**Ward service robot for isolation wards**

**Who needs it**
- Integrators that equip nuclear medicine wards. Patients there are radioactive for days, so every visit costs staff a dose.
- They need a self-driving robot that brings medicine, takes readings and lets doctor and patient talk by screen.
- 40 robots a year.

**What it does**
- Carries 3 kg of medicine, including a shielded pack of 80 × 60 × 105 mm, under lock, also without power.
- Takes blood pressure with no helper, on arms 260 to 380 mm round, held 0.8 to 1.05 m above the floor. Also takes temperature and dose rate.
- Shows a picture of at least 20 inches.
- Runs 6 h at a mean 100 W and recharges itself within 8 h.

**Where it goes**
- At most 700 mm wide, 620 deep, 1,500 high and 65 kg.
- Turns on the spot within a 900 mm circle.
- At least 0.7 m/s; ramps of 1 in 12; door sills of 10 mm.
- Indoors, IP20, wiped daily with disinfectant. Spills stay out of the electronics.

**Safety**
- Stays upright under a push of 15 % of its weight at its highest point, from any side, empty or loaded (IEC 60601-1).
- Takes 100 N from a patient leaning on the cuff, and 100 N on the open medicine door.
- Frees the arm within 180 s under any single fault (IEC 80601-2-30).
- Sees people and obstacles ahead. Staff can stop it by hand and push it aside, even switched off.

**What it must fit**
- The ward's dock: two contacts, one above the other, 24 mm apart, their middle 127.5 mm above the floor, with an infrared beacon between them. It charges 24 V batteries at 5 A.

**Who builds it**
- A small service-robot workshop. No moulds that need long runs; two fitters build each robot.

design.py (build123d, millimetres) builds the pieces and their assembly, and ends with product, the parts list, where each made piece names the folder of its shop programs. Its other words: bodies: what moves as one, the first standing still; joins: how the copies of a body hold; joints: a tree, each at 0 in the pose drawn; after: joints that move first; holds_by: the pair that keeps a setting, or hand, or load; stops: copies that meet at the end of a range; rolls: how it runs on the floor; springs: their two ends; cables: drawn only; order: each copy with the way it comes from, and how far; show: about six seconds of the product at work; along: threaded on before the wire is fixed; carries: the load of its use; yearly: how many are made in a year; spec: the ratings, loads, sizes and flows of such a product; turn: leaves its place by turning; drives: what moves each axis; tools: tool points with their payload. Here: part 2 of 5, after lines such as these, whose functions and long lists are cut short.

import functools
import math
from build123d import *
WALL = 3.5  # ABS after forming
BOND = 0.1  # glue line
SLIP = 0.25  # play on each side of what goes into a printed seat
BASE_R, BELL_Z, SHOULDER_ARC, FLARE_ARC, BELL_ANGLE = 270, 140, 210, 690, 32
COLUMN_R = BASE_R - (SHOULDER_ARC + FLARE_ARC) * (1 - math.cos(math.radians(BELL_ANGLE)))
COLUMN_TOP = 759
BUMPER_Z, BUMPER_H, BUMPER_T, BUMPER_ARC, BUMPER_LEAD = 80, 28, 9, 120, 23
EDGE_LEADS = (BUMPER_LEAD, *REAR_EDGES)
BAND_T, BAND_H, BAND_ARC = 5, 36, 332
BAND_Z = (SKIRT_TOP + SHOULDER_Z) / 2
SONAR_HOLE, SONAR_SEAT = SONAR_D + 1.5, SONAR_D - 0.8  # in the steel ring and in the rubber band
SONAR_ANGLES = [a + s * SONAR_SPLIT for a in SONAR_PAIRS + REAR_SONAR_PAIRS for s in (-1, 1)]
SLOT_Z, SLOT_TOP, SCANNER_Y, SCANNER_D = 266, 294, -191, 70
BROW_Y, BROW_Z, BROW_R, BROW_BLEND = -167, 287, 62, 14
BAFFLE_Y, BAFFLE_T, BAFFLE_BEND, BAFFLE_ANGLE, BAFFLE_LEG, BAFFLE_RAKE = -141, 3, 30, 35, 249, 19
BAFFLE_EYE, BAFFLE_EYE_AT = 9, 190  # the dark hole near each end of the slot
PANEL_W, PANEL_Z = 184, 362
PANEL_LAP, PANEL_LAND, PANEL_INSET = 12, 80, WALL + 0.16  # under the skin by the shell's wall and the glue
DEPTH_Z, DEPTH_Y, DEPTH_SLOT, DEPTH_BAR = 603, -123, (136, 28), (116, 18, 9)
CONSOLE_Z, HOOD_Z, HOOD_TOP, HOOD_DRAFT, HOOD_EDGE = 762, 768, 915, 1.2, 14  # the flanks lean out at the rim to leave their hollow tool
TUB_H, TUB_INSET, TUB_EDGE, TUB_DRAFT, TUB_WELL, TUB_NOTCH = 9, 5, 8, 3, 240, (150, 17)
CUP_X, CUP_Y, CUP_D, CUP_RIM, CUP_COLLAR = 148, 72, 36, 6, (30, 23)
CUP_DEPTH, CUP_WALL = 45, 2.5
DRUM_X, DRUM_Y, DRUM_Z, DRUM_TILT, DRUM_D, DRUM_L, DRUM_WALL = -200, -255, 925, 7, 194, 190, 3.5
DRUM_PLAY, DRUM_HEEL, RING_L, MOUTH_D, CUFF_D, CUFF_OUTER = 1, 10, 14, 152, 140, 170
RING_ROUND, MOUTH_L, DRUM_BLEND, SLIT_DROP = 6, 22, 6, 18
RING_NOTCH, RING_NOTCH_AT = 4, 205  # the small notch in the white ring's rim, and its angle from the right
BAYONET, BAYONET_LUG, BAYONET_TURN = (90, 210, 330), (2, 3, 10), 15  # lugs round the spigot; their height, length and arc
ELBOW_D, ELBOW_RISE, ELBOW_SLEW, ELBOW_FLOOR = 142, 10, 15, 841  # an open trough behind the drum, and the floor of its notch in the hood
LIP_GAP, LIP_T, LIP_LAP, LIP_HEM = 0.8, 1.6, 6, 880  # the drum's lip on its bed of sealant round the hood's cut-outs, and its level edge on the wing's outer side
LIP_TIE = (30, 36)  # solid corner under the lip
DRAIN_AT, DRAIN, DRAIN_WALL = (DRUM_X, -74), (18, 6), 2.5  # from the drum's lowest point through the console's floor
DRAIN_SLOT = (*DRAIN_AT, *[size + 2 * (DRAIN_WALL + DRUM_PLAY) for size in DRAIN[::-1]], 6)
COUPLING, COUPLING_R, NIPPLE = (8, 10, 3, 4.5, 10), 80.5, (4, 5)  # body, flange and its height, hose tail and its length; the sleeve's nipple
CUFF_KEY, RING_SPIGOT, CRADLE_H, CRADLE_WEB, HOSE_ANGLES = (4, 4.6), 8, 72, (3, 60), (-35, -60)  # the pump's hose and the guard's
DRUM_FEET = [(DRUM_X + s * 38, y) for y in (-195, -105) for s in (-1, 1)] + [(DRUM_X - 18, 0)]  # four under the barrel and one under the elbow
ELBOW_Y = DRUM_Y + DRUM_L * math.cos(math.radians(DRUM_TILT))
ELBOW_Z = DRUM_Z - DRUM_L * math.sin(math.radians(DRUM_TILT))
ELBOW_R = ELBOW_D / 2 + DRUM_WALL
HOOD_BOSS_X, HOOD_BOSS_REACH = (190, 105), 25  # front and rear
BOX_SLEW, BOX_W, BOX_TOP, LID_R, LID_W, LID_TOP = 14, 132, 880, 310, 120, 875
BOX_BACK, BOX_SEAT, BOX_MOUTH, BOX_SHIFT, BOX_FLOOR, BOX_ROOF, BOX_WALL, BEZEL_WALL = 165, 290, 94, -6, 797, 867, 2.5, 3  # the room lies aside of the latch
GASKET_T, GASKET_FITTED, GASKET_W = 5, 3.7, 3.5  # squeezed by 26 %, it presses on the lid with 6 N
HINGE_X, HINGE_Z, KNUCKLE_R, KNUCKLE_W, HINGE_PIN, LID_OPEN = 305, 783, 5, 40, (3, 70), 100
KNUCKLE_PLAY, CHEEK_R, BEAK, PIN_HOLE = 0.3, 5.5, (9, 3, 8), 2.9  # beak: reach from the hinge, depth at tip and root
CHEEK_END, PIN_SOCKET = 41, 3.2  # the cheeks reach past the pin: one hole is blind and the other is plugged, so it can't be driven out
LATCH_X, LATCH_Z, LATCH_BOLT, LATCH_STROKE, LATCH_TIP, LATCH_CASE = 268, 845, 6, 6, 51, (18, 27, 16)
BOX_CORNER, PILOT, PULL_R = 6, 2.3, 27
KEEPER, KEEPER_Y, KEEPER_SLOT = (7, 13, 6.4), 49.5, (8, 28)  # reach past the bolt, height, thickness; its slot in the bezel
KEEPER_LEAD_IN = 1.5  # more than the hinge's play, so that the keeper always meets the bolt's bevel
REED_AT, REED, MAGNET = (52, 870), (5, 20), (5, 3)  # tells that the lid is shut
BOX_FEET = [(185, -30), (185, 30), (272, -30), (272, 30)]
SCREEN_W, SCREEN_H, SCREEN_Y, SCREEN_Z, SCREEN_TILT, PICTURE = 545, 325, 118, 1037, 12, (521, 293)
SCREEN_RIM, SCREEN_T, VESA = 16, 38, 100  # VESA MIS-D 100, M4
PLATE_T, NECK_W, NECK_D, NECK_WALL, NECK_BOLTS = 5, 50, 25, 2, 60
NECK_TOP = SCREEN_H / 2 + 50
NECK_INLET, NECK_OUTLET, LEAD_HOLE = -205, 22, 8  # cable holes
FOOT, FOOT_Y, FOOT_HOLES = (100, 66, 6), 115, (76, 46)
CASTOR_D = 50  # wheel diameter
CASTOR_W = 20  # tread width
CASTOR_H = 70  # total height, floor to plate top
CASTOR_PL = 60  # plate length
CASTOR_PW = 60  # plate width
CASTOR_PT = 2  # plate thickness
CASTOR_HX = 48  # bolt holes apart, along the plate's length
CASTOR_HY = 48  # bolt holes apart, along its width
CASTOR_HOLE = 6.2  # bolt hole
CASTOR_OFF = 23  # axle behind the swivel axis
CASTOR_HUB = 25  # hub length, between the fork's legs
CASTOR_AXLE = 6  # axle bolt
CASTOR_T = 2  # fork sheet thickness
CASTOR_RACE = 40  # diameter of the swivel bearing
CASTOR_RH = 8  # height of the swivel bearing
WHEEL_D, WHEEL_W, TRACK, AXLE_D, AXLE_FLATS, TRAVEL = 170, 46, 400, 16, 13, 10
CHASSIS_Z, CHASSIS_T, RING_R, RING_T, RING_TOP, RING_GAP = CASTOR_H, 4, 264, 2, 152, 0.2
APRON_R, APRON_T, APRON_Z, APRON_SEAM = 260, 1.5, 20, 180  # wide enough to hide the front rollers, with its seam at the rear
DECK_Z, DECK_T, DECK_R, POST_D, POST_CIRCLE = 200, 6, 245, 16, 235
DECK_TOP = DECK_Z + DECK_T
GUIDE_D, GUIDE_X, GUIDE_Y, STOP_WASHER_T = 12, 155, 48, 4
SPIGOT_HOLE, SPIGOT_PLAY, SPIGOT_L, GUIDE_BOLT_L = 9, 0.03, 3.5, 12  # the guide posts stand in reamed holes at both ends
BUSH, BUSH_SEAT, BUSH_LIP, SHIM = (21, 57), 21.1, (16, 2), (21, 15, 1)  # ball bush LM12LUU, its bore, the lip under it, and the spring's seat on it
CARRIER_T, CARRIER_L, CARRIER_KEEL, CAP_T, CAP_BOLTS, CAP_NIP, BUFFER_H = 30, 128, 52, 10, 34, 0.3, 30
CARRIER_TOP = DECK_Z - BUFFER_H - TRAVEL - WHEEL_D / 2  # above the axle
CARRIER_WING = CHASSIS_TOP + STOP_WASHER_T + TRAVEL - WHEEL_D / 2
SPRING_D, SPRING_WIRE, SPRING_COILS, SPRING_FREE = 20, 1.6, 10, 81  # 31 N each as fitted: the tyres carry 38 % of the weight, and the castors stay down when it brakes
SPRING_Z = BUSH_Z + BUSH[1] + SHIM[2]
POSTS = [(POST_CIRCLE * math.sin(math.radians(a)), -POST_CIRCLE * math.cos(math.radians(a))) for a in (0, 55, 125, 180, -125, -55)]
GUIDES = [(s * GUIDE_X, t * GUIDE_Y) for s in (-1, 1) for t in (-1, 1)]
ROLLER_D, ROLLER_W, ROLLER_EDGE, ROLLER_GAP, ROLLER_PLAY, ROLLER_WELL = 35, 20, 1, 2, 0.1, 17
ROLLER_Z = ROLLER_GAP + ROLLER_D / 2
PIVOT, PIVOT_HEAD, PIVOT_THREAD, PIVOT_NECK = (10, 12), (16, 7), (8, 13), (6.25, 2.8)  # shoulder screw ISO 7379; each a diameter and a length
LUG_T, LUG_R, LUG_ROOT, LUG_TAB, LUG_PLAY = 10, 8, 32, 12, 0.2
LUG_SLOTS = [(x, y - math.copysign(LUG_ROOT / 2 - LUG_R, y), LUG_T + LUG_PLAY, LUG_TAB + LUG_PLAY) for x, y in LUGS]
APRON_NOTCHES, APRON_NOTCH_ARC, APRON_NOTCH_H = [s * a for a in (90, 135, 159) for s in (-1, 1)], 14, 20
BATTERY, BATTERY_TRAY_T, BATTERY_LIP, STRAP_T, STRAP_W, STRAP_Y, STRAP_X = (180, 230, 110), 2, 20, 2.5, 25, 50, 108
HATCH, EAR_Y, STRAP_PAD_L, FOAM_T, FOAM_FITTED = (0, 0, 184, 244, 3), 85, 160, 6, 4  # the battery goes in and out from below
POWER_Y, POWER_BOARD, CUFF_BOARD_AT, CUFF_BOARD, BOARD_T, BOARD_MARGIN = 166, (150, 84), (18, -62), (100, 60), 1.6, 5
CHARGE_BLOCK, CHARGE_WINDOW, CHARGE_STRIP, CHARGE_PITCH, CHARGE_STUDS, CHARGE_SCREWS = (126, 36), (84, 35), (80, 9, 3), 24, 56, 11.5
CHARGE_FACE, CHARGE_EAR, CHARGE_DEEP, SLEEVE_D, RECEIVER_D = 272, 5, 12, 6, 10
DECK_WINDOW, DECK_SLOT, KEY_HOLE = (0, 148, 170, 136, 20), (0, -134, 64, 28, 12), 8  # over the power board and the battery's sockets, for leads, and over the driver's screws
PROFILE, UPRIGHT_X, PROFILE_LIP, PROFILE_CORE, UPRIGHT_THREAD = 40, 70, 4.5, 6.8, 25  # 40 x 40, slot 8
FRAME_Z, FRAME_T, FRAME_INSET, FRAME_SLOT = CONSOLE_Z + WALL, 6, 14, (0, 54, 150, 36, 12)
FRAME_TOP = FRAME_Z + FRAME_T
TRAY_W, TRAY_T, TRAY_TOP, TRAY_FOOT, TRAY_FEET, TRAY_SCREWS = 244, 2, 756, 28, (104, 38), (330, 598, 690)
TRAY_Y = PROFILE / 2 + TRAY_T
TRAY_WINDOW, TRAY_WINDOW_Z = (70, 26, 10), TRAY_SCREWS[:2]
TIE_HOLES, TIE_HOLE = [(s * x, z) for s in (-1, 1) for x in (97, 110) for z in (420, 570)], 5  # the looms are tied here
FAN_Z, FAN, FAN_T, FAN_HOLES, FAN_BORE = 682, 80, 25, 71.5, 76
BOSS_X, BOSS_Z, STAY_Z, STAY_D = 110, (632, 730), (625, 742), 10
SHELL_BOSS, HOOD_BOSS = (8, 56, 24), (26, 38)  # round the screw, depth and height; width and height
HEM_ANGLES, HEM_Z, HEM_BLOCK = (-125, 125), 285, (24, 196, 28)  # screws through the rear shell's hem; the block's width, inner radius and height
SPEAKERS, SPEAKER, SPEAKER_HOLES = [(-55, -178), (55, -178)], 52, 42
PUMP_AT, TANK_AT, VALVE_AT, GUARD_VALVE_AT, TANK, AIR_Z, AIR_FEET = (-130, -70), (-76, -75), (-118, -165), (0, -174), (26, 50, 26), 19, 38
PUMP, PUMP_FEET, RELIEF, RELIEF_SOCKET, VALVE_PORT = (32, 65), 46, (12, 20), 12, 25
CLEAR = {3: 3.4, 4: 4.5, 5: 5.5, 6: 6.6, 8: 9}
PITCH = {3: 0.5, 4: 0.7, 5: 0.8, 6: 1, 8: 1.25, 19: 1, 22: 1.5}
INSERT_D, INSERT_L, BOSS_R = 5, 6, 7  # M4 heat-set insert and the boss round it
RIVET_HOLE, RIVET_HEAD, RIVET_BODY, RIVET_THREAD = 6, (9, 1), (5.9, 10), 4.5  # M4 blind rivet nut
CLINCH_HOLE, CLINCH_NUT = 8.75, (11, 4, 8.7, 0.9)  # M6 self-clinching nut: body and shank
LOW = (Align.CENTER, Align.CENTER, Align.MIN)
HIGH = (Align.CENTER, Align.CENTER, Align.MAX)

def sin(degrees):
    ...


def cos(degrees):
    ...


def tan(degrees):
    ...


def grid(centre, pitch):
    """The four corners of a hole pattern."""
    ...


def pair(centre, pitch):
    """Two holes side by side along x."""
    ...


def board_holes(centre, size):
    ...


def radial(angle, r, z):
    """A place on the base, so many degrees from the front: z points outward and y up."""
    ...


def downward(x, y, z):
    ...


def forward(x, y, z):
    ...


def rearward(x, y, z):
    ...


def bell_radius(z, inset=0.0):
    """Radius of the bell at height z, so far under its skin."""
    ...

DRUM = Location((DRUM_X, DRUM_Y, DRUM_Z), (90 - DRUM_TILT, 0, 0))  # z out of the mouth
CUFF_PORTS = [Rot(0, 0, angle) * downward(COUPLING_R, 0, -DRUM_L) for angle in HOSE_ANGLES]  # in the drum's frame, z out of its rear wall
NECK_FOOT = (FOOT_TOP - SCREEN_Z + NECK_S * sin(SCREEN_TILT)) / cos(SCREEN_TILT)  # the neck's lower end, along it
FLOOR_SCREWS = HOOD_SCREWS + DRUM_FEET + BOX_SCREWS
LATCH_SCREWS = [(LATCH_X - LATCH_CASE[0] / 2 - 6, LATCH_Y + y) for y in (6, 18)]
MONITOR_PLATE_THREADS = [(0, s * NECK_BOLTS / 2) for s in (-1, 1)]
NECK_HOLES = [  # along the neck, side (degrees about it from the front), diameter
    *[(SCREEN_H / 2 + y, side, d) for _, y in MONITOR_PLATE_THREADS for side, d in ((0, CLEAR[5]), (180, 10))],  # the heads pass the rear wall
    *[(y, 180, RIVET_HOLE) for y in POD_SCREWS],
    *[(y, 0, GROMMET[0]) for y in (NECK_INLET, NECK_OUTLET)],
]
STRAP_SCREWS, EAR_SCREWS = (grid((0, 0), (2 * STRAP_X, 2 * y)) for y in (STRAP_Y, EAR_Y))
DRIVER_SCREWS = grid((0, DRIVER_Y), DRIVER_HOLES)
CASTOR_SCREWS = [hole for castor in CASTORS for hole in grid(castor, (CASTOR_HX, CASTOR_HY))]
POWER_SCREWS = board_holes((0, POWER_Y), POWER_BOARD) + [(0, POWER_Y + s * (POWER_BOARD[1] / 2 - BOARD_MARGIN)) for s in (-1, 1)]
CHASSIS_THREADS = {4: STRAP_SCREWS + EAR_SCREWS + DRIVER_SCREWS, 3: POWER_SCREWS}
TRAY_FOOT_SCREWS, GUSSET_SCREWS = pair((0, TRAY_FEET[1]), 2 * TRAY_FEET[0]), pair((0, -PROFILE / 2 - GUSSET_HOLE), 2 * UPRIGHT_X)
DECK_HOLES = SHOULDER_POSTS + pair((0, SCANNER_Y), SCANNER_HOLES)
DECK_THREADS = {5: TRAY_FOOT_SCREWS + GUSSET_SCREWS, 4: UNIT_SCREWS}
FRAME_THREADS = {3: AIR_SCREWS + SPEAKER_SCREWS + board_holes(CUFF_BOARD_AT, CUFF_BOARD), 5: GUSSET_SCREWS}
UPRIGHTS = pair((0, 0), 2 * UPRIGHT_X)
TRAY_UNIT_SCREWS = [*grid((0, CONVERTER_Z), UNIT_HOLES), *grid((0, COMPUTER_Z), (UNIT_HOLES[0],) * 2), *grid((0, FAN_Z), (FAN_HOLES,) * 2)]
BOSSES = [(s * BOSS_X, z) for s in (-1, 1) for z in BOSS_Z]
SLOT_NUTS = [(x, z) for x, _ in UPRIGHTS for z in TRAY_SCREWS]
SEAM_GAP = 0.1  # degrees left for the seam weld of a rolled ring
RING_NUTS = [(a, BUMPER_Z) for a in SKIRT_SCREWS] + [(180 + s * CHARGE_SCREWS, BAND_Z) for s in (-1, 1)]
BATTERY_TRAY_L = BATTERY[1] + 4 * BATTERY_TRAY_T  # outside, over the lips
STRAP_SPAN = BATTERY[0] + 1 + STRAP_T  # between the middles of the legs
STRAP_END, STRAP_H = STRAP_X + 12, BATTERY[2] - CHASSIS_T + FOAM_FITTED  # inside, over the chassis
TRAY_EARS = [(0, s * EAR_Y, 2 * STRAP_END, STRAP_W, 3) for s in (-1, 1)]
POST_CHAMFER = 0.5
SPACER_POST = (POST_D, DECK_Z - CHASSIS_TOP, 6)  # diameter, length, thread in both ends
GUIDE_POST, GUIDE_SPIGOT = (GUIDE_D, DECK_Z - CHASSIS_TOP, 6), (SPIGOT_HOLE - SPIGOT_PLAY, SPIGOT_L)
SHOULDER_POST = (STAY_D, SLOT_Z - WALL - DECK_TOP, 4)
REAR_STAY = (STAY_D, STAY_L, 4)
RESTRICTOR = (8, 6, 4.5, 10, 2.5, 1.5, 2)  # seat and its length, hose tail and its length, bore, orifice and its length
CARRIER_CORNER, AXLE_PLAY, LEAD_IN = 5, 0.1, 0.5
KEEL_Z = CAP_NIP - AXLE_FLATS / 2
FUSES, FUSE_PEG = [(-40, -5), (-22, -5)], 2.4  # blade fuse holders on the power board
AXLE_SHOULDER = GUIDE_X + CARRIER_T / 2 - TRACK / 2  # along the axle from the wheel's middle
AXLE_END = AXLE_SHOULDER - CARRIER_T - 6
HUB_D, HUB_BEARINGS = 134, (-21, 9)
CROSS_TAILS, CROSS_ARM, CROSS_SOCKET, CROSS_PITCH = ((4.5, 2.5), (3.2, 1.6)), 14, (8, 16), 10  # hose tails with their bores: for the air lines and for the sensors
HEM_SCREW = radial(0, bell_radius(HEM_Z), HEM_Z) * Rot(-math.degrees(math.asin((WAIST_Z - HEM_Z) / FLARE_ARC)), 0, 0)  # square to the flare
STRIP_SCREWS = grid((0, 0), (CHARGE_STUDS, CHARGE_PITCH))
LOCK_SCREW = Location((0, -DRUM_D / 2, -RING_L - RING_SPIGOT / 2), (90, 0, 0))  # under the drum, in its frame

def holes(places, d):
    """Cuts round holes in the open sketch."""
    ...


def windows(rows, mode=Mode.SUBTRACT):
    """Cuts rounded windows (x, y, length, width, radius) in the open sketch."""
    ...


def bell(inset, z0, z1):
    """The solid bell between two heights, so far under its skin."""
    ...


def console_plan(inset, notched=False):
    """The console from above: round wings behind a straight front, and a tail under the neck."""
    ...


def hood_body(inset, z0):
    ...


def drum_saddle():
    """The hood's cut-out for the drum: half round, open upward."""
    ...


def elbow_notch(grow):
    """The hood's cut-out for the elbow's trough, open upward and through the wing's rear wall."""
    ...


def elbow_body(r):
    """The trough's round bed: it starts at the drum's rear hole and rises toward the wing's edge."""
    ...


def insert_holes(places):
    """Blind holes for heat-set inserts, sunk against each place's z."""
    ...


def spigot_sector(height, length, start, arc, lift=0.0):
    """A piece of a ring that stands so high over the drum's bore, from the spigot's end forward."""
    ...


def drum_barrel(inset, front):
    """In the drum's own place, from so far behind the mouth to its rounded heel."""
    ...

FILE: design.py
def lip_reach():
    """The room within which the drum's lip laps the hood."""
    with BuildPart() as reach:
        with Locations((DRUM_X, ELBOW_Y, LIP_HEM)):
            Box(DRUM_D, DRUM_L - 2 * RING_L, DRUM_D / 2, align=(Align.MAX, Align.MAX, Align.MIN))
        add(drum_barrel(-DRUM_PLAY - LIP_LAP, RING_L))
        add(elbow_notch(LIP_LAP))
    return reach.part


def make_drum():
    """The cuff's barrel on its cradle. Hand and forearm pass right through; the elbow lies in the open trough behind it."""
    axis, r, skin = DRUM, DRUM_D / 2, hood_body(-LIP_GAP - LIP_T, HOOD_Z)
    feet = [(x, y, FRAME_TOP) for x, y in DRUM_FEET]
    with BuildPart() as drum:
        with BuildPart() as lip:  # blends into the hood and laps its cut-outs, so that what is spilt runs off outside
            add(skin)
            add(drum_barrel(0, 0))
            fillet(lip.edges(Select.NEW), DRUM_BLEND)
            add(hood_body(-LIP_GAP, HOOD_Z), mode=Mode.SUBTRACT)
            add(lip_reach(), mode=Mode.INTERSECT)
        add(elbow_body(ELBOW_R) & skin)
        with BuildPart():  # a full wall where the lip closes the hood's notch, tied to the trough and the heel
            add(skin)
            add(hood_body(DRUM_WALL, HOOD_Z), mode=Mode.SUBTRACT)
            with Locations((DRUM_X - ELBOW_D / 2 + DRUM_WALL, ELBOW_Y + DRUM_HEEL, ELBOW_FLOOR)):
                Box(*LIP_TIE, r, align=(Align.MAX, Align.CENTER, Align.MIN))
            add(skin & elbow_notch(-DRUM_PLAY), mode=Mode.INTERSECT)
        with Locations(*feet):
            Cylinder(BOSS_R, CRADLE_H, align=LOW)
        for a, b in (DRUM_FEET[:2], DRUM_FEET[2:4], (DRAIN_AT, DRUM_FEET[4])):  # cradle webs, and the trough's keel
            with Locations(Location((*a, FRAME_TOP + CRADLE_H), (0, 0, math.degrees(math.atan2(b[1] - a[1], b[0] - a[0]))))):
                Box(math.dist(a, b), *CRADLE_WEB, align=(Align.MIN, Align.CENTER, Align.MAX))
        add(elbow_body(ELBOW_D / 2), mode=Mode.SUBTRACT)
        with BuildSketch(Plane.XY.offset(CONSOLE_Z)):  # the drain's spout
            with Locations(DRAIN_AT):
                SlotOverall(DRAIN[0] + 2 * DRAIN_WALL, DRAIN[1] + 2 * DRAIN_WALL, rotation=90)
        extrude(amount=ELBOW_Z - ELBOW_R + DRUM_WALL - 1 - CONSOLE_Z)
        add(drum_barrel(0, RING_L))
        add(drum_barrel(DRUM_WALL, 0), mode=Mode.SUBTRACT)
        with Locations(axis * Pos(0, 0, -DRUM_L)):
            Cylinder(CUFF_D / 2, 2 * DRUM_WALL + 1, mode=Mode.SUBTRACT)
        with BuildSketch(Plane.XY.offset(CONSOLE_Z)):
            with Locations(DRAIN_AT):
                SlotOverall(*DRAIN, rotation=90)
        extrude(amount=ELBOW_Z - CONSOLE_Z - ELBOW_D / 3, mode=Mode.SUBTRACT)
        with Locations(*[axis * port for port in CUFF_PORTS]):
            Cylinder(COUPLING[0] / 2 + BOND, 2 * DRUM_WALL + 1, mode=Mode.SUBTRACT)
        with Locations(axis * Pos(0, DRUM_WALL - r, -RING_L - RING_SPIGOT)):
            Box(*CUFF_KEY, DRUM_L - RING_L - RING_SPIGOT - DRUM_HEEL, align=HIGH)  # rib that keys the sleeve's hoops
        lug, lug_l, lug_arc = BAYONET_LUG
        for angle in BAYONET:  # each lug's way in, and its groove
            add(spigot_sector(lug + SLIP, RING_SPIGOT + 1, angle + BAYONET_TURN - 0.5, lug_arc + 1).moved(axis), mode=Mode.SUBTRACT)
            add(spigot_sector(lug + SLIP, lug_l + 0.5 + SLIP, angle - 0.5, lug_arc + BAYONET_TURN).moved(axis), mode=Mode.SUBTRACT)
        with Locations(axis * LOCK_SCREW):
            Cylinder(CLEAR[3] / 2, 2 * DRUM_WALL + 1, mode=Mode.SUBTRACT)
        insert_holes([downward(*foot) for foot in feet])
    return drum.part


def make_drum_seal():
    """One closed bead between lip and hood, so that nothing spilt gets into the console; it is cut and renewed when the drum is lifted."""
    with BuildPart() as seal:
        add(hood_body(-LIP_GAP, HOOD_Z))
        add(hood_body(0, HOOD_Z), mode=Mode.SUBTRACT)
        add(lip_reach(), mode=Mode.INTERSECT)
        add(drum_saddle(), mode=Mode.SUBTRACT)
        add(elbow_notch(0), mode=Mode.SUBTRACT)
    return seal.part


def make_drum_ring():
    """Turns into the drum on three lugs, and a screw from below locks it; it comes off to change the sleeve."""
    r, inner, end = DRUM_D / 2 + 1, DRUM_D / 2 - DRUM_WALL - SLIP, -RING_L - RING_SPIGOT
    lug, lug_l, lug_arc = BAYONET_LUG
    with BuildPart() as ring:
        with BuildSketch(Plane.XZ) as section:
            Polygon((MOUTH_D / 2, 0), (MOUTH_D / 2, -8), (MOUTH_D / 2 + 3, -8), (MOUTH_D / 2 + 3, -3), (inner - 4, -4), (inner - 2.5, -8),
                    (inner - 2.5, end), (inner - 0.5, end), (inner, end + 0.5), (inner, -RING_L), (r, -RING_L), (r, -2), align=None)
            fillet(section.vertices().group_by(Axis.X)[-1].sort_by(Axis.Y)[-1], RING_ROUND)
        revolve(axis=Axis.Z)
        for angle in BAYONET:
            add(spigot_sector(lug, lug_l, angle, lug_arc, lift=0.5))
        with PolarLocations(r, 1, RING_NOTCH_AT):
            Cylinder(RING_NOTCH / 2, RING_L - DRUM_WALL, align=HIGH, mode=Mode.SUBTRACT)
        with Locations(LOCK_SCREW * Pos(0, 0, -DRUM_WALL - 1)):
            Box(RING_SPIGOT, RING_SPIGOT, 7, align=HIGH)
        with Locations(LOCK_SCREW):
            Cylinder(PILOT / 2, 15, align=HIGH, mode=Mode.SUBTRACT)
    return ring.part


def make_mouth_ring():
    """The teal funnel; it traps the sleeve's front hoop."""
    r, bore = MOUTH_D / 2 - SLIP, CUFF_D / 2
    with BuildPart() as ring:
        with BuildSketch(Plane.XZ):
            with BuildLine():
                RadiusArc((r - 1.5, -1), (bore, -10), -12)
                Polyline((bore, -10), (bore, -MOUTH_L), (bore + 3, -MOUTH_L), (bore + 3, -10.5), (r + 3, -10.5), (r + 3, -8), (r, -8), (r, -1), (r - 1.5, -1))
            make_face()
        revolve(axis=Axis.Z)
    return ring.part


def make_thermometer_cup():
    with BuildPart() as cup:
        with Locations((CUP_X, CUP_Y, HOOD_TOP - 5)):
            Cone(*CUP_COLLAR, CUP_RIM + 5, align=LOW)
        fillet(cup.edges().sort_by(Axis.Z)[-1], 4)
        add(hood_body(-BOND, HOOD_Z), mode=Mode.SUBTRACT)
        with Locations((CUP_X, CUP_Y, HOOD_TOP + 2)):
            Cylinder(CUP_D / 2, CUP_DEPTH + CUP_WALL + 2, align=HIGH)
        with Locations((CUP_X, CUP_Y, HOOD_TOP - CUP_DEPTH)):
            Cylinder(CUP_D / 2 - CUP_WALL, 2 * CUP_DEPTH, align=LOW, mode=Mode.SUBTRACT)
    return cup.part


def make_camera_holder():
    length, width, depth = DEPTH_BAR
    with BuildPart() as holder:
        with BuildSketch(Plane(forward(0, DEPTH_Y + depth + 2.5, DEPTH_Z))):
            SlotOverall(DEPTH_SLOT[0] + 16, DEPTH_SLOT[1] + 16, rotation=90)
        extrude(amount=30)
        add(bell(PANEL_INSET + WALL + BOND, PANEL_Z, COLUMN_TOP), mode=Mode.INTERSECT)
        for size, y in (((length + 6, width + 3), DEPTH_Y), ((DEPTH_SLOT[0] + 6, DEPTH_SLOT[1] + 6), DEPTH_Y - 7)):
            with BuildSketch(Plane(forward(0, y, DEPTH_Z))):
                SlotOverall(*size, rotation=90)
        loft(mode=Mode.SUBTRACT)
        with BuildSketch(Plane(forward(0, y, DEPTH_Z))):
            SlotOverall(*size, rotation=90)
        extrude(amount=20, mode=Mode.SUBTRACT)
        with BuildSketch(Plane(forward(0, DEPTH_Y + depth, DEPTH_Z))):
            SlotOverall(length + 2 * SLIP, width + 2 * SLIP, rotation=90)
        extrude(amount=20, mode=Mode.SUBTRACT)
        with Locations(forward(0, DEPTH_Y, DEPTH_Z)):
            Cylinder(6, 30, mode=Mode.SUBTRACT)  # the plug
    return holder.part


def make_shell_boss():
    """Glued in the front shell; its tail laps the seam and steadies the rear shell."""
    land, depth, height = SHELL_BOSS
    with BuildPart() as boss:
        Cylinder(COLUMN_R - WALL - BOND, height)
        with Locations((BOSS_X - land, PROFILE / 2, 0)):
            Box(COLUMN_R, depth, height, align=(Align.MIN, Align.MAX, Align.CENTER), mode=Mode.INTERSECT)
        with Locations((BOSS_X - land, -10, 0)):
            Box(34, depth - 20, height - 2 * WALL, mode=Mode.SUBTRACT)  # lightening pocket
        insert_holes([rearward(BOSS_X, PROFILE / 2, 0)])
    return boss.part


def make_hem_block():
    """Glued on the shoulder; the rear shell's hem is screwed to it."""
    width, inner, height = HEM_BLOCK
    with BuildPart() as block:
        with Locations((0, -inner, SLOT_Z + BOND)):
            Box(width, BASE_R - inner, height, align=(Align.CENTER, Align.MAX, Align.MIN))
        add(bell(WALL + BOND, SLOT_Z - 5, COLUMN_TOP), mode=Mode.INTERSECT)
        with Locations((0, -bell_radius(SLOT_Z, 2 * WALL), SLOT_Z)):
            Box(width, 2 * WALL, height, align=(Align.CENTER, Align.MAX, Align.MIN), mode=Mode.SUBTRACT)  # no feather edge
        insert_holes([HEM_SCREW * Pos(0, 0, -WALL)])
    return block.part


def make_hood_boss():
    """Glued to the hood's wall, which lies toward -y; it stands on the frame and steps over the tub's rim."""
    def wall(z):
        return -HOOD_BOSS_REACH + WALL + BOND + (FRAME_TOP + z - HOOD_Z) * tan(HOOD_DRAFT), z

    (width, height), step = HOOD_BOSS, CONSOLE_Z + TUB_H + 3.5 - FRAME_TOP
    with BuildPart() as boss:
        with BuildSketch(Plane.YZ):
            Polygon((BOSS_R, 0), (BOSS_R, 2 * BOSS_R), (wall(height)[0] + WALL, height), wall(height), wall(step), (-BOSS_R, step), (-BOSS_R, 0), align=None)
        extrude(amount=width / 2, both=True)
        insert_holes([downward(0, 0, 0)])
    return boss.part


def box_mouth(grow):
    """The opening of the box's room, so much larger all round, about its own middle."""
    with BuildSketch(mode=Mode.PRIVATE) as mouth:
        RectangleRounded(BOX_MOUTH + 2 * grow, BOX_ROOF - BOX_FLOOR + 2 * grow, BOX_CORNER + grow)
    return mouth.sketch


def across_box(x):
    return Plane((x, BOX_SHIFT, (BOX_FLOOR + BOX_ROOF) / 2), (0, 1, 0), (1, 0, 0))


def make_medicine_box():
    """The room is closed but for its mouth: keeper, latch and hinge all lie outside the gasket."""
    low, shelf, bezel = CONSOLE_Z + TUB_H + 1, LATCH_Z - LATCH_CASE[2] / 2, BOX_SEAT - BEZEL_WALL
    side, (reach, tip, root), face = BOX_SHIFT + BOX_MOUTH / 2 + 1, BEAK, HINGE_X - LID_R
    hinge, gap = Pos(HINGE_X, 0, HINGE_Z), KNUCKLE_W / 2 + KNUCKLE_PLAY
    with BuildPart() as box:
        with Locations((0, 0, low)):
            Cylinder(HINGE_X, BOX_TOP - 0.5 - low, align=LOW)
        with Locations((bezel, 0, low)):
            Box(30, BOX_W - 1, BOX_TOP, align=(Align.MIN, Align.CENTER, Align.MIN), mode=Mode.INTERSECT)  # bezel
        with Locations((BOX_SEAT, 0, HINGE_Z - CHEEK_R)):
            Box(30, LID_W + 1, LID_TOP + CHEEK_R + 1 - HINGE_Z, align=(Align.MIN, Align.CENTER, Align.MIN), mode=Mode.SUBTRACT)
        with BuildSketch(across_box(BOX_BACK)):
            add(box_mouth(BOX_WALL))
        extrude(amount=BOX_SEAT - BOX_BACK)
        with Locations(*[(x, y, FRAME_TOP) for x, y in BOX_FEET]):
            Cylinder(BOSS_R, BOX_FLOOR - FRAME_TOP - 1, align=LOW)
        with Locations((bezel + 1, 0, low)):
            Box(11, 2 * CHEEK_END, BOX_FLOOR - 1 - low, align=(Align.MAX, Align.CENTER, Align.MIN))  # carries the hinge into the floor
        with BuildSketch(across_box(BOX_BACK + BOX_WALL)):
            add(box_mouth(0))
        extrude(amount=BOX_SEAT - BOX_BACK, mode=Mode.SUBTRACT)
        with BuildPart() as cheek:
            with BuildSketch(Plane.XZ.offset(gap)):  # the open lid rests on this beak
                with Locations(Location((HINGE_X, HINGE_Z), 90 - LID_OPEN)):
                    Polygon((-1, face + 3), (reach, face + 3), (reach, face - tip), (-1, face - root), align=None)
            extrude(amount=CHEEK_END - gap)
            with Locations(hinge * Rot(0, LID_OPEN, 0) * Pos(-HINGE_X, 0, 0)):
                Cylinder(LID_R, 4 * reach, mode=Mode.SUBTRACT)
            with BuildSketch(Plane.XZ.offset(gap)):
                with Locations((HINGE_X, low)):
                    Rectangle(HINGE_X - bezel, HINGE_Z + CHEEK_R - low, align=(Align.MAX, Align.MIN))
                with Locations((HINGE_X, HINGE_Z)):
                    Circle(CHEEK_R)
            extrude(amount=CHEEK_END - gap)
            mirror(about=Plane.XZ)
        with Locations(rearward(HINGE_X, 0, HINGE_Z)):
            Cylinder(PIN_HOLE / 2, CHEEK_END, align=LOW, mode=Mode.SUBTRACT)
            Cylinder(PIN_SOCKET / 2, HINGE_PIN[1] / 2, align=HIGH, mode=Mode.SUBTRACT)
        with Locations((bezel + 0.5, side, shelf)):
            Box(LATCH_CASE[0] + 24, LATCH_SCREWS[1][1] + 5 - side, 10, align=(Align.MAX, Align.MIN, Align.MAX))  # the latch's shelf
        with Locations((BOX_SEAT, KEEPER_Y + KEEPER[2] / 2, shelf)):
            Box(BEZEL_WALL, *KEEPER_SLOT, align=(Align.MAX, Align.CENTER, Align.MIN), mode=Mode.SUBTRACT)
        with Locations(Location((BOX_SEAT, *REED_AT), (0, 90, 0))):
            Cylinder(REED[0] / 2 + 1.5, REED[1] / 2, align=HIGH)  # the reed switch's seat
            Cylinder(REED[0] / 2 + BOND, REED[1], align=HIGH, mode=Mode.SUBTRACT)
        with Locations(*[(x, y, shelf) for x, y in LATCH_SCREWS]):
            Cylinder(PILOT / 2, 10, align=HIGH, mode=Mode.SUBTRACT)
        insert_holes([downward(x, y, FRAME_TOP) for x, y in BOX_FEET])
    return box.part


def make_medicine_lid():
    back, low = BOX_SEAT + GASKET_FITTED, HINGE_Z + CHEEK_R + 0.5
    with BuildPart() as lid:
        with Locations((0, 0, low)):
            Cylinder(LID_R, LID_TOP - low, align=LOW)
        with BuildSketch(Plane.YZ.offset(back)):
            with Locations((0, (low + LID_TOP) / 2)):
                RectangleRounded(LID_W, LID_TOP - low - 0.2, 5)
        extrude(amount=30, mode=Mode.INTERSECT)
        with BuildSketch(Plane.YZ.offset(back)):  # hollow inside the sealing face
            with Locations((BOX_SHIFT, (BOX_FLOOR + BOX_ROOF) / 2 - 5)):
                RectangleRounded(BOX_MOUTH - 22, BOX_ROOF - BOX_FLOOR - 12, 5)
        extrude(amount=10, mode=Mode.SUBTRACT)
        with BuildSketch(Plane.XZ):
            with Locations((HINGE_X, HINGE_Z)):
                Circle(KNUCKLE_R - 0.3)
                Rectangle(2 * KNUCKLE_R - 2, KNUCKLE_R + 3, align=(Align.CENTER, Align.MIN))
                Circle(HINGE_PIN[0] / 2 + 0.15, mode=Mode.SUBTRACT)
        extrude(amount=KNUCKLE_W / 2, both=True)
        with BuildSketch(Plane.XZ.offset(-KEEPER_Y)):  # keeper
            with Locations((LATCH_X - KEEPER[0], LATCH_Z)):
                Rectangle(back - LATCH_X + KEEPER[0] + 1, KEEPER[1], align=(Align.MIN, Align.CENTER))
            with Locations((LATCH_X + 0.9, LATCH_Z)):
                Rectangle(LATCH_BOLT + 2, LATCH_BOLT + 1.6, mode=Mode.SUBTRACT)
        extrude(amount=-KEEPER[2])
        chamfer(lid.edges().filter_by(Axis.Z).group_by(Axis.X)[0].sort_by(Axis.Y)[-1], KEEPER_LEAD_IN)
        with Locations(Location((back, *REED_AT), (0, 90, 0))):
            Cylinder(MAGNET[0] / 2 + BOND, MAGNET[1], align=LOW, mode=Mode.SUBTRACT)
        with Locations((LID_R + PULL_R - 5, 0, LID_TOP - 9)):
            Cylinder(PULL_R, 10, mode=Mode.SUBTRACT)  # finger pull
    return lid.part


def make_lid_gasket():
    """At its free thickness: the shut lid squeezes it by a quarter."""
    with BuildPart() as gasket:
        with BuildSketch():
            add(box_mouth(0.5 + GASKET_W))
            add(box_mouth(0.5), mode=Mode.SUBTRACT)
        extrude(amount=GASKET_T)
    return gasket.part


def make_charging_block():
    """Carries the two strips through the ring's rear window; z points outward from the base's axis."""
    with BuildPart() as block:
        with Locations((0, 0, CHARGE_FACE)):
            Box(*CHARGE_BLOCK, 20, align=HIGH)
        Cylinder(RING_R, 2 * CHARGE_BLOCK[1], rotation=(90, 0, 0), mode=Mode.SUBTRACT)
        Cylinder(CHARGE_FACE + 1, 2 * CHARGE_BLOCK[1], rotation=(90, 0, 0), mode=Mode.INTERSECT)
        with BuildSketch(Plane.XY.offset(CHARGE_FACE - CHARGE_DEEP)):
            RectangleRounded(CHARGE_WINDOW[0] - 1.5, CHARGE_WINDOW[1] - 1, 3)
        extrude(amount=CHARGE_DEEP)
        with BuildSketch(Plane.XY.offset(CHARGE_FACE)):
            Circle(RECEIVER_D / 2 + BOND)
            with Locations(*STRIP_SCREWS):
                Circle(SLEEVE_D / 2 + BOND)  # brass sleeves take the screws' load and the current
        extrude(amount=CHARGE_DEEP, both=True, mode=Mode.SUBTRACT)
        with Locations(*[Rot(0, s * CHARGE_SCREWS, 0) * Pos(0, 0, RING_R + CHARGE_EAR) for s in (-1, 1)]):
            Cylinder(CLEAR[4] / 2, 20, mode=Mode.SUBTRACT)
            Cylinder(4.5, 10, align=LOW, mode=Mode.SUBTRACT)
            with Locations((0, 0, RIVET_HEAD[1] - CHARGE_EAR)):
                Cylinder(RIVET_HEAD[0] / 2 + 1, 3, align=HIGH, mode=Mode.SUBTRACT)  # seat on the rivet nut's head
    return block.part


def make_air_tank():
    """A 14 ml chamber between two restrictors, which smooths the pump's strokes."""
    with BuildPart() as tank:
        with Locations((0, 0, AIR_Z)):
            Box(*TANK)
        fillet(tank.edges().filter_by(Axis.Y), 6)
        with BuildSketch():
            RectangleRounded(AIR_FEET + 10, 20, 4)
            holes(pair((0, 0), AIR_FEET), CLEAR[3])
        extrude(amount=2.5)
        Box(TANK[0] / 2, 20, AIR_Z, align=LOW)  # pedestal
        with Locations(forward(0, 0, AIR_Z)):
            Cylinder(TANK[0] / 2 - 2, TANK[1] - 12, mode=Mode.SUBTRACT)
            Cylinder(RESTRICTOR[0] / 2 + BOND, TANK[1], mode=Mode.SUBTRACT)
    return tank.part


def make_air_cross():
    """Its socket, toward +y, is glued on the restrictor's tail, and the one opposite takes the relief valve. The second row of tails, walled off from the first, serves the guard's hose, valve and sensor."""
    (line, sensor), (size, length), guard = CROSS_TAILS, CROSS_SOCKET, Pos(0, -CROSS_PITCH, 0)
    tails = [(Rot(0, -90, 0), *line), (Rot(0, 0, 0), *line), (Rot(0, 90, 0), *sensor), (guard * Rot(0, 90, 0), *line), (guard, *sensor), (guard * Rot(0, -90, 0), *line)]
    with BuildPart() as cross:
        with Locations((0, -CROSS_PITCH / 2, 0)):
            Box(size, size + CROSS_PITCH, size)
        with Locations(rearward(0, 0, 0)):
            Cylinder(size / 2 - 0.2, length, align=LOW)
            Cylinder(size / 2 - 0.2, CROSS_PITCH + RELIEF_SOCKET, align=HIGH)
        for place, d, _ in tails:
            with Locations(place):
                Cylinder(d / 2 - 0.2, CROSS_ARM, align=LOW)
            with Locations(place * Pos(0, 0, CROSS_ARM)):
                Cone(d / 2 + 0.3, d / 2 - 0.1, 4, align=HIGH)  # barb
        with Locations(Rot(0, 0, 45), guard * Rot(0, 0, 45)):
            Sphere(size / 4, mode=Mode.SUBTRACT)  # a round chamber where each row's bores meet
        for place, _, bore in [*tails, (rearward(0, 0, 0), *line), (guard * forward(0, 0, 0), *line)]:
            with Locations(place * Pos(0, 0, -1)):
                Cylinder(bore / 2, length + 1, align=LOW, mode=Mode.SUBTRACT)
        with Locations(rearward(0, length / 2, 0), guard * forward(0, -RELIEF_SOCKET / 2, 0)):
            Cylinder(RESTRICTOR[2] / 2 + BOND, length / 2, align=LOW, mode=Mode.SUBTRACT)
    return cross.part


# ---------------------------------------------------------------- sheet


def make_chassis_plate():
    with BuildPart() as plate:
        with BuildSketch():
            Circle(RING_R - RING_T - RING_GAP)
            for side in (-1, 1):
                windows([(side * TRACK / 2, 0, WHEEL_W + 9, WHEEL_D + 10, 8), (side * (GUIDE_X - 5), 0, 76, CARRIER_KEEL + 6, 8)])
            windows([HATCH])
            holes(POSTS, CLEAR[6])
            holes(GUIDES, SPIGOT_HOLE)
            for x, y, *size in LUG_SLOTS:
                with Locations((x, y)):
                    Rectangle(*size, mode=Mode.SUBTRACT)
            holes(CASTOR_SCREWS, CLINCH_HOLE)
            for d, places in CHASSIS_THREADS.items():
                holes(places, d)
        extrude(amount=CHASSIS_T)
    return plate.part


def make_roller_lug():
    """Hangs from the chassis by its tab; the origin is on the roller's axis, and x points toward the base's middle."""
    top = CHASSIS_Z - ROLLER_Z
    with BuildPart() as lug:
        with BuildSketch():
            with BuildLine():
                Polyline((LUG_R, 0), (LUG_ROOT - LUG_R, top), (-LUG_R, top), (-LUG_R, 0))
                CenterArc((0, 0), LUG_R, 180, 180)
            make_face()
            with Locations((LUG_ROOT / 2 - LUG_R, top)):
                Rectangle(LUG_TAB, 2 * CHASSIS_T)
            holes([(0, 0)], PIVOT_THREAD[0])
        extrude(amount=LUG_T)
    return lug.part


def open_ring(r, t, height, gap):
    """A rolled strip about z, open toward +x by the angle gap."""
    with BuildPart() as ring:
        with BuildSketch(Plane.XZ.rotated((0, 0, gap / 2))):
            with Locations((r - t, 0)):
                Rectangle(t, height, align=Align.MIN)
        revolve(axis=Axis.Z, revolution_arc=360 - gap)
    return ring.part


def make_chassis_ring():
    with BuildPart() as ring:
        add(open_ring(RING_R, RING_T, RING_TOP - CHASSIS_Z, SEAM_GAP))
        with Locations(*[radial(a, RING_R, BAND_Z - CHASSIS_Z) for a in SONAR_ANGLES]):
            Cylinder(SONAR_HOLE / 2, 10, mode=Mode.SUBTRACT)
        with BuildSketch(Plane(radial(180, RING_R, BAND_Z - CHASSIS_Z))):
            RectangleRounded(*CHARGE_WINDOW, 3)
        extrude(amount=-10, mode=Mode.SUBTRACT)
        with Locations(*[radial(a, RING_R, BUMPER_Z - CHASSIS_Z) for a in EDGE_LEADS]):
            Cylinder(LEAD_HOLE / 2, 10, mode=Mode.SUBTRACT)
        with Locations(*[radial(a, RING_R, z - CHASSIS_Z) for a, z in RING_NUTS]):
            Cylinder(RIVET_HOLE / 2, 10, mode=Mode.SUBTRACT)
    return ring.part


def make_apron():
    with BuildPart() as apron:
        add(open_ring(APRON_R, APRON_T, CHASSIS_Z - APRON_Z, SEAM_GAP), rotation=(0, 0, APRON_SEAM - 90))
        for angle in APRON_NOTCHES:
            add(open_ring(APRON_R + 1, APRON_T + 2, APRON_NOTCH_H, 360 - APRON_NOTCH_ARC), rotation=(0, 0, 90 + angle), mode=Mode.SUBTRACT)
    return apron.part


def make_trim_band():
    with BuildPart() as band:
        add(open_ring(RING_R + BAND_T, BAND_T, BAND_H, 360 - BAND_ARC), rotation=(0, 0, 90))
        with Locations(*[radial(a, RING_R, BAND_H / 2) for a in SONAR_ANGLES]):
            Cylinder(SONAR_SEAT / 2, 20, mode=Mode.SUBTRACT)
    return band.part


def make_deck():
    with BuildPart() as deck:
        with BuildSketch():
            Circle(DECK_R)
            windows([DECK_WINDOW, DECK_SLOT])
            holes(DRIVER_SCREWS, KEY_HOLE)
            holes(POSTS + pair((0, 0), 2 * GUIDE_X), CLEAR[6])
            holes(GUIDES, SPIGOT_HOLE)
            holes(UPRIGHTS, CLEAR[8])
            holes(DECK_HOLES, CLEAR[4])
            for d, places in DECK_THREADS.items():
                holes(places, d)
        extrude(amount=DECK_T)
    return deck.part


def bent_section(points, t):
    """Sheet of thickness t along a centre line, bent to an inside radius of t."""
    with BuildSketch() as section:
        with BuildLine():
            FilletPolyline(*points, radius=1.5 * t)
        trace(line_width=t)
    return section.sketch

def make_battery_tray():
    """Shuts the hatch from below, with the battery standing on it."""
    t, y = BATTERY_TRAY_T, (BATTERY_TRAY_L - BATTERY_TRAY_T) / 2
    with BuildPart() as tray:
        with BuildSketch(Plane.YZ):
            add(bent_section([(-y, BATTERY_LIP), (-y, t / 2), (y, t / 2), (y, BATTERY_LIP)], t))
        extrude(amount=BATTERY[0] / 2, both=True)
        with BuildSketch():
            windows(TRAY_EARS, Mode.ADD)
            holes(EAR_SCREWS, CLEAR[4])
        extrude(amount=t)
    return tray.part


def make_battery_strap():
    t, x, top = STRAP_T, STRAP_SPAN / 2, STRAP_H + STRAP_T / 2
    with BuildPart() as strap:
        with BuildSketch(Plane.XZ):
            add(bent_section([(-STRAP_END, t / 2), (-x, t / 2), (-x, top), (x, top), (x, t / 2), (STRAP_END, t / 2)], t))
        extrude(amount=STRAP_W / 2, both=True)
        with Locations(*pair((0, 0), 2 * STRAP_X)):
            Cylinder(CLEAR[4] / 2, 10, mode=Mode.SUBTRACT)
    return strap.part


def make_strap_pad():
    """At its free thickness: the battery squeezes it by a third."""
    with BuildPart() as pad:
        with BuildSketch():
            RectangleRounded(STRAP_PAD_L, STRAP_W, 3)
        extrude(amount=FOAM_T)
    return pad.part


def tray_holes():
    """The openings in the tray's upright face, with y as the height above the floor."""
    with BuildSketch() as openings:
        windows([(0, z, *TRAY_WINDOW) for z in TRAY_WINDOW_Z], Mode.ADD)
        for places, d in ((SLOT_NUTS, CLEAR[5]), (TRAY_UNIT_SCREWS + BOSSES + [(0, z) for z in STAY_Z], CLEAR[4]), ([(0, FAN_Z)], FAN_BORE), (TIE_HOLES, TIE_HOLE)):
            with Locations(*places):
                Circle(d / 2)
    return openings.sketch


def make_electronics_tray():
    y, z = TRAY_Y - TRAY_T / 2, DECK_TOP + TRAY_T / 2
    with BuildPart() as tray:
        with BuildSketch(Plane.YZ):
            add(bent_section([(y, TRAY_TOP), (y, z), (TRAY_Y + TRAY_FOOT, z)], TRAY_T))
        extrude(amount=TRAY_W / 2, both=True)
        with BuildSketch(Plane.XZ):
            add(tray_holes())
        extrude(amount=-TRAY_Y - 1, mode=Mode.SUBTRACT)
        with Locations(*[(x, y, DECK_TOP) for x, y in TRAY_FOOT_SCREWS]):
            Cylinder(CLEAR[5] / 2, 10, mode=Mode.SUBTRACT)
    return tray.part


def make_console_frame():
    with BuildPart() as frame:
        with BuildSketch():
            add(console_plan(FRAME_INSET, True))
            windows([FRAME_SLOT, DRAIN_SLOT])
            holes(SPEAKERS, SPEAKER - 8)
            holes(UPRIGHTS, CLEAR[8])
            holes(grid((0, FOOT_Y), FOOT_HOLES), CLEAR[6])
            holes(FLOOR_SCREWS, CLEAR[4])
            for d, places in FRAME_THREADS.items():
                holes(places, d)
        extrude(amount=FRAME_T)
    return frame.part


def make_slot_baffle():
    """The V-shaped back wall of the scanner slot; it leaves the laser over 250 degrees."""
    r, height = BAFFLE_BEND + BAFFLE_T, SLOT_TOP - SLOT_Z
    with BuildPart() as baffle:
        with BuildSketch(Plane.YZ):
            with Locations((-r, 0)):
                Rectangle(BAFFLE_T, height, align=Align.MIN)
        revolve(axis=Axis.Z, revolution_arc=BAFFLE_ANGLE)
        with BuildSketch(Plane(radial(BAFFLE_ANGLE, r, 0))):
            Polygon((0, 0), (BAFFLE_LEG, 0), (BAFFLE_LEG - BAFFLE_RAKE, height), (0, height), align=None)
            holes([(BAFFLE_EYE_AT, height / 2)], BAFFLE_EYE)
        extrude(amount=-BAFFLE_T)
        mirror(about=Plane.YZ)
    return baffle.part


def make_slot_roof():
    reach = BAFFLE_Y + 12
    with BuildPart() as roof:
        with BuildSketch():
            Circle(bell_radius(SLOT_TOP + BAFFLE_T, WALL) - 0.8)
            with Locations((0, BROW_Y)):
                Circle(BROW_R - WALL - 1.5)
            Polygon((0, reach), (BASE_R, reach + BASE_R * tan(BAFFLE_ANGLE)), (BASE_R, BASE_R), (-BASE_R, BASE_R),
                    (-BASE_R, reach + BASE_R * tan(BAFFLE_ANGLE)), align=None, mode=Mode.SUBTRACT)
        extrude(amount=BAFFLE_T)
    return roof.part


def make_charging_strip():
    with BuildPart() as strip:
        with BuildSketch():
            SlotOverall(*CHARGE_STRIP[:2])
            holes(pair((0, 0), CHARGE_STUDS), 3)
        extrude(amount=CHARGE_STRIP[2])
    return strip.part


def make_neck_foot():
    with BuildPart() as foot:
        with BuildSketch():
            RectangleRounded(*FOOT[:2], 6)
            holes(grid((0, 0), FOOT_HOLES), 6)
        extrude(amount=FOOT[2])
    return foot.part


def make_monitor_plate():
    with BuildPart() as plate:
        with BuildSketch():
            RectangleRounded(VESA + 20, VESA + 20, 10)
            holes(grid((0, 0), (VESA, VESA)), CLEAR[4])  # VESA MIS-D 100
            holes(MONITOR_PLATE_THREADS, 5)
        extrude(amount=PLATE_T)
    return plate.part


# ---------------------------------------------------------------- sawn, turned and milled


def upright_section():
    """Outline of the 40 x 40 profile with four 8 mm T-slots, counter-clockwise."""
    h, lip = PROFILE / 2, PROFILE / 2 - PROFILE_LIP
    half = [(7.8, 4.8), (13, 10), (lip, 10), (lip, 4.1), (h, 4.1), (h, h - 2)]
    side = [(x, -y) for x, y in reversed(half)] + half
    return [(round(x * cos(a) - y * sin(a), 3), round(x * sin(a) + y * cos(a), 3)) for a in (0, 90, 180, 270) for x, y in side]


def make_upright():
    length = FRAME_Z - DECK_TOP
    with BuildPart() as upright:
        with BuildSketch():
            Polygon(*upright_section(), align=None)
            Circle(PROFILE_CORE / 2, mode=Mode.SUBTRACT)
        extrude(amount=length)
        with Locations(Pos(0, 0, length), downward(0, 0, 0)):
            Cylinder(4, UPRIGHT_THREAD, align=HIGH, mode=Mode.SUBTRACT)
    return upright.part


def make_neck_tube():
    """Along z, which is 0 level with the monitor's lower edge; -y is the front."""
    with BuildPart() as tube:
        with BuildSketch(Plane.XY.offset(NECK_TOP)):
            RectangleRounded(NECK_W, NECK_D, 3)
            RectangleRounded(NECK_W - 2 * NECK_WALL, NECK_D - 2 * NECK_WALL, 1, mode=Mode.SUBTRACT)
        extrude(amount=NECK_FOOT - NECK_TOP - 10)
        split(bisect_by=Plane(Location((0, 0, NECK_FOOT), (SCREEN_TILT, 0, 0))))
        for z, side, d in NECK_HOLES:
            with Locations(radial(side, 0, z)):
                Cylinder(d / 2, 2 * NECK_W, align=LOW, mode=Mode.SUBTRACT)
    return tube.part


def tapped_depths(thread):
    """Depth of the thread and of its drilled hole."""
    return 2.5 * thread, 2.5 * thread + 4 * PITCH[thread]


def post(d, length, thread, spigot=None):
    """The length lies between the faces that bear; a spigot stands out beyond each."""
    (deep, drilled), (spigot_d, spigot_l) = tapped_depths(thread), spigot or (d, 0)
    with BuildPart() as rod:
        with Locations((0, 0, length / 2)):
            Cylinder(d / 2, length)
            Cylinder(spigot_d / 2, length + 2 * spigot_l)
        chamfer([rod.edges().filter_by(GeomType.CIRCLE).sort_by(Axis.Z)[k] for k in (0, -1)], POST_CHAMFER)
        with Locations(Pos(0, 0, length + spigot_l), downward(0, 0, -spigot_l)):
            Cylinder(thread / 2, deep, align=HIGH, mode=Mode.SUBTRACT)
            Cylinder((thread - PITCH[thread]) / 2, drilled, align=HIGH, mode=Mode.SUBTRACT)
    return rod.part


def make_spacer_post():
    return post(*SPACER_POST)


def make_guide_post():
    return post(*GUIDE_POST, GUIDE_SPIGOT)


def make_shoulder_post():
    return post(*SHOULDER_POST)


def make_rear_stay():
    return post(*REAR_STAY)


def make_restrictor():
    seat, seat_l, tail, tail_l, bore, orifice, orifice_l = RESTRICTOR
    with BuildPart() as nipple:
        Cylinder(seat / 2, seat_l, align=HIGH)
        Cylinder(tail / 2, tail_l, align=LOW)
        chamfer(nipple.edges().sort_by(Axis.Z)[-1], POST_CHAMFER)
        Cylinder(orifice / 2, seat_l, align=HIGH, mode=Mode.SUBTRACT)
        with Locations((0, 0, orifice_l - seat_l)):
            Cylinder(bore / 2, seat_l + tail_l, align=LOW, mode=Mode.SUBTRACT)
            Cone(0, bore / 2, 0.3 * bore, align=HIGH, mode=Mode.SUBTRACT)  # the drill's point
    return nipple.part


def make_roller():
    """Turns on a shoulder screw, whose head lies sunk in it."""
    with BuildPart() as roller:
        Cylinder(ROLLER_D / 2, ROLLER_W, align=LOW)
        chamfer(roller.edges().filter_by(GeomType.CIRCLE), ROLLER_EDGE)
        with Locations((0, 0, ROLLER_W)):
            CounterBoreHole((PIVOT[0] + ROLLER_PLAY) / 2, ROLLER_WELL / 2, ROLLER_W - PIVOT[1] + 2 * ROLLER_PLAY)
    return roller.part


def make_wheel_carrier():
    """The origin is on the axle; the cap draws the axle's flats against the slot's roof."""
    deep, drilled = tapped_depths(6)
    with BuildPart() as carrier:
        with BuildSketch(Plane.XY.offset(KEEL_Z)):
            RectangleRounded(CARRIER_T, CARRIER_L, CARRIER_CORNER)
        extrude(amount=CARRIER_TOP - KEEL_Z)
        with Locations(*[(0, s * (CARRIER_KEEL + CARRIER_L) / 2, CARRIER_WING) for s in (-1, 1)]):
            Box(CARRIER_T, CARRIER_L, 30, align=HIGH, mode=Mode.SUBTRACT)
        with Locations((0, 0, AXLE_FLATS / 2)):
            Box(CARRIER_T, AXLE_D + AXLE_PLAY, 30, align=HIGH, mode=Mode.SUBTRACT)
        with Locations(*[(0, s * GUIDE_Y, CARRIER_TOP) for s in (-1, 1)]):
            CounterBoreHole(BUSH_LIP[0] / 2, BUSH_SEAT / 2, CARRIER_TOP - CARRIER_WING - BUSH_LIP[1])
        seats = carrier.edges().filter_by(GeomType.CIRCLE).filter_by(lambda e: abs(e.radius - BUSH_SEAT / 2) < 0.01)
        chamfer(seats.group_by(Axis.Z)[-1], LEAD_IN)
        with Locations(*[downward(0, s * CAP_BOLTS / 2, KEEL_Z) for s in (-1, 1)]):
            Cylinder(3, deep, align=HIGH, mode=Mode.SUBTRACT)
            Cylinder(2.5, drilled, align=HIGH, mode=Mode.SUBTRACT)
    return carrier.part


def make_axle_cap():
    with BuildPart() as cap:
        with BuildSketch():
            RectangleRounded(CARRIER_T, CARRIER_KEEL, 3)
            holes([(0, s * CAP_BOLTS / 2) for s in (-1, 1)], CLEAR[6])
        extrude(amount=CAP_T)
    return cap.part


def make_suspension_spring():
    with BuildPart() as spring:
        with BuildSketch():
            Circle(SPRING_D / 2)
            Circle(SPRING_D / 2 - SPRING_WIRE, mode=Mode.SUBTRACT)
        extrude(amount=DECK_Z - SPRING_Z)
    return spring.part


def make_stop_washer():
    with BuildPart() as washer:
        with BuildSketch():
            Circle(GUIDE_D)
            Circle(GUIDE_D / 2 - 0.2, mode=Mode.SUBTRACT)  # grips the post
        extrude(amount=STOP_WASHER_T)
    return washer.part


def bare_board(size, screws, pegs=()):
    with BuildPart() as board:
        with BuildSketch():
            Rectangle(*size)
            holes(screws, 3.2)
            if pegs:
                holes(pegs, FUSE_PEG)
        extrude(amount=BOARD_T)
    return board.part


def make_power_board():
    return bare_board(POWER_BOARD, [(x, y - POWER_Y) for x, y in POWER_SCREWS], FUSES)


def make_cuff_board():
    return bare_board(CUFF_BOARD, board_holes((0, 0), CUFF_BOARD))


# ---------------------------------------------------------------- bought units


def ring_of(outer, inner, z0, z1):
    with BuildPart() as ring:
        with BuildSketch(Plane.XY.offset(z0)):
            Circle(outer / 2)
            Circle(inner / 2, mode=Mode.SUBTRACT)
        extrude(amount=z1 - z0)
    return ring.part


def tapped(places, d, depth):
    """Blind threads in a unit's underside."""
    with Locations(*places):
        Cylinder(d / 2, depth, align=LOW, mode=Mode.SUBTRACT)


def make_hub_stator():
    """Axle with flats, 27-slot winding, encoder and holding brake; z points outward. The lead leaves by the axle's bore."""
    with BuildPart() as stator:
        with BuildSketch(Plane.XY.offset(AXLE_END)):
            Circle(AXLE_D / 2)
            Rectangle(AXLE_D, AXLE_FLATS, mode=Mode.INTERSECT)
        extrude(amount=AXLE_SHOULDER - AXLE_END)
        for d, z0, z1 in ((21, AXLE_SHOULDER, HUB_BEARINGS[0]), (17, HUB_BEARINGS[0], 19), (21, -11, 9), (56, -9, -7), (90, -3, 1), (72, 1, 8)):
            with Locations((0, 0, z0)):
                Cylinder(d / 2, z1 - z0, align=LOW)
        with BuildSketch():
            Circle(56)
            Circle(42, mode=Mode.SUBTRACT)
            with PolarLocations(53, 27):
                Rectangle(12, 3, mode=Mode.SUBTRACT)
        extrude(amount=12, both=True)
    return stator.part


def make_hub_rotor():
    with BuildPart() as rotor:
        Cylinder(HUB_D / 2, 43)
        chamfer(rotor.edges().filter_by(GeomType.CIRCLE), 1)
        Cylinder(61, 36, mode=Mode.SUBTRACT)
        add(ring_of(122, 113, -12, 12))  # magnets
        for z in HUB_BEARINGS:
            with Locations((0, 0, z)):
                Cylinder(21, 10, align=LOW)
                Cylinder(17.5, 10, align=LOW, mode=Mode.SUBTRACT)  # 6003
        Cylinder(15, 22, align=HIGH, mode=Mode.SUBTRACT)
        Cylinder(15, 20, align=LOW, mode=Mode.SUBTRACT)
    return rotor.part


def make_hub_bearing_inner():
    return ring_of(25.9, 17, 0, 10)


def make_hub_bearing_outer():
    return ring_of(35, 26, 0, 10)


def make_tyre():
    with BuildPart() as tyre:
        Cylinder(WHEEL_D / 2, WHEEL_W)
        fillet(tyre.edges().filter_by(GeomType.CIRCLE), 9)
        Cylinder(HUB_D / 2, WHEEL_W, mode=Mode.SUBTRACT)
    return tyre.part


def make_ball_bush():
    """Its ball tracks are left out."""
    return ring_of(BUSH[0], GUIDE_D + 0.04, 0, BUSH[1])


def make_spring_seat():
    return ring_of(*SHIM[:2], 0, SHIM[2])


def make_buffer():
    with BuildPart() as buffer:
        Cylinder(12.5, BUFFER_H, align=LOW)
        fillet(buffer.edges().sort_by(Axis.Z)[-1], 3)
        tapped([(0, 0)], 6, 8)
    return buffer.part


def make_castor_plate():
    with BuildPart() as plate:
        with Locations((0, 0, -CASTOR_PT / 2)):
            Box(CASTOR_PL, CASTOR_PW, CASTOR_PT)
        fillet(plate.edges().filter_by(Axis.Z), 2.5 * CASTOR_PT)
        with GridLocations(CASTOR_HX, CASTOR_HY, 2, 2):
            Hole(CASTOR_HOLE / 2)
        with Locations((0, 0, -CASTOR_PT)):  # upper ball race
            Cone(0.36 * CASTOR_RACE, 0.46 * CASTOR_RACE, 0.45 * CASTOR_RH, rotation=(180, 0, 0), align=(Align.CENTER, Align.CENTER, Align.MIN))
        floor = CASTOR_PT + CASTOR_RH + CASTOR_T
        with Locations((0, 0, -floor / 2 - 0.2)):  # king pin, riveted under the fork
            Cylinder(CASTOR_AXLE / 2 + 1, floor + 0.4 - CASTOR_PT)
        with Locations((0, 0, -floor - 0.2)):
            Cone(0.8 * CASTOR_AXLE + 1, 0.6 * CASTOR_AXLE, 0.3 * CASTOR_AXLE, rotation=(180, 0, 0), align=(Align.CENTER, Align.CENTER, Align.MIN))
        Cylinder(0.8 * CASTOR_AXLE, CASTOR_PT, mode=Mode.SUBTRACT)  # the pin's head lies sunk in the plate
    return plate.part


def make_castor_fork():
    top, axle = -CASTOR_PT - CASTOR_RH, CASTOR_D / 2 - CASTOR_H
    with BuildPart() as fork:
        with BuildSketch(Plane.YZ):  # bent sheet: a crown and two legs
            with Locations((0, top - CASTOR_H)):
                RectangleRounded(CASTOR_HUB + 2 * CASTOR_T, 2 * CASTOR_H, 2.5 * CASTOR_T)
                RectangleRounded(CASTOR_HUB, 2 * CASTOR_H - 2 * CASTOR_T, 1.5 * CASTOR_T, mode=Mode.SUBTRACT)
        extrude(amount=2 * CASTOR_D, both=True)
        with BuildSketch(Plane.XZ):  # outline from the side
            with Locations((-CASTOR_OFF, axle)):
                Circle(1.3 * CASTOR_AXLE)
            with Locations((0, top - CASTOR_RH / 2)):
                Rectangle(CASTOR_RACE, CASTOR_RH)
            make_hull()
        extrude(amount=CASTOR_D, both=True, mode=Mode.INTERSECT)
        with Locations((0, 0, top)):  # lower ball race
            Cone(CASTOR_RACE / 2, 0.46 * CASTOR_RACE, 0.5 * CASTOR_RH, align=(Align.CENTER, Align.CENTER, Align.MIN))
        with Locations((0, 0, top)):
            Cylinder(CASTOR_AXLE / 2 + 1.1, 3 * CASTOR_RH, mode=Mode.SUBTRACT)
        with Locations(Location((-CASTOR_OFF, 0, axle), (90, 0, 0))):
            Cylinder(CASTOR_AXLE / 2, CASTOR_HUB + 2 * CASTOR_T + 1.6 * CASTOR_AXLE)
        for side in (-1, 1):  # bolt head and nut
            with BuildSketch(Plane((-CASTOR_OFF, side * (CASTOR_HUB / 2 + CASTOR_T), axle), (1, 0, 0), (0, side, 0))):
                RegularPolygon(0.8 * CASTOR_AXLE, 6, major_radius=False)
            extrude(amount=0.65 * CASTOR_AXLE)
    return fork.part


def make_castor_wheel():
    with BuildPart() as wheel:
        with Locations(Location((-CASTOR_OFF, 0, CASTOR_D / 2 - CASTOR_H), (90, 0, 0))):
            Cylinder(CASTOR_D / 2, CASTOR_W)
        fillet(wheel.edges().filter_by(GeomType.CIRCLE), 0.16 * CASTOR_W)
        for side in (-1, 1):
            with Locations(Location((-CASTOR_OFF, side * CASTOR_W / 2, CASTOR_D / 2 - CASTOR_H), (90, 0, 0))):
                Cylinder(0.38 * CASTOR_D, 0.06 * CASTOR_W, mode=Mode.SUBTRACT)  # the rim lies in from the tread
                Cylinder(0.33 * CASTOR_D, 0.6 * CASTOR_W, mode=Mode.SUBTRACT)
        with Locations(Location((-CASTOR_OFF, 0, CASTOR_D / 2 - CASTOR_H), (90, 0, 0))):
            Cylinder(0.9 * CASTOR_AXLE + 2, CASTOR_HUB - 0.4)
            Cylinder(CASTOR_AXLE / 2 + 0.1, 2 * CASTOR_HUB, mode=Mode.SUBTRACT)
    return wheel.part
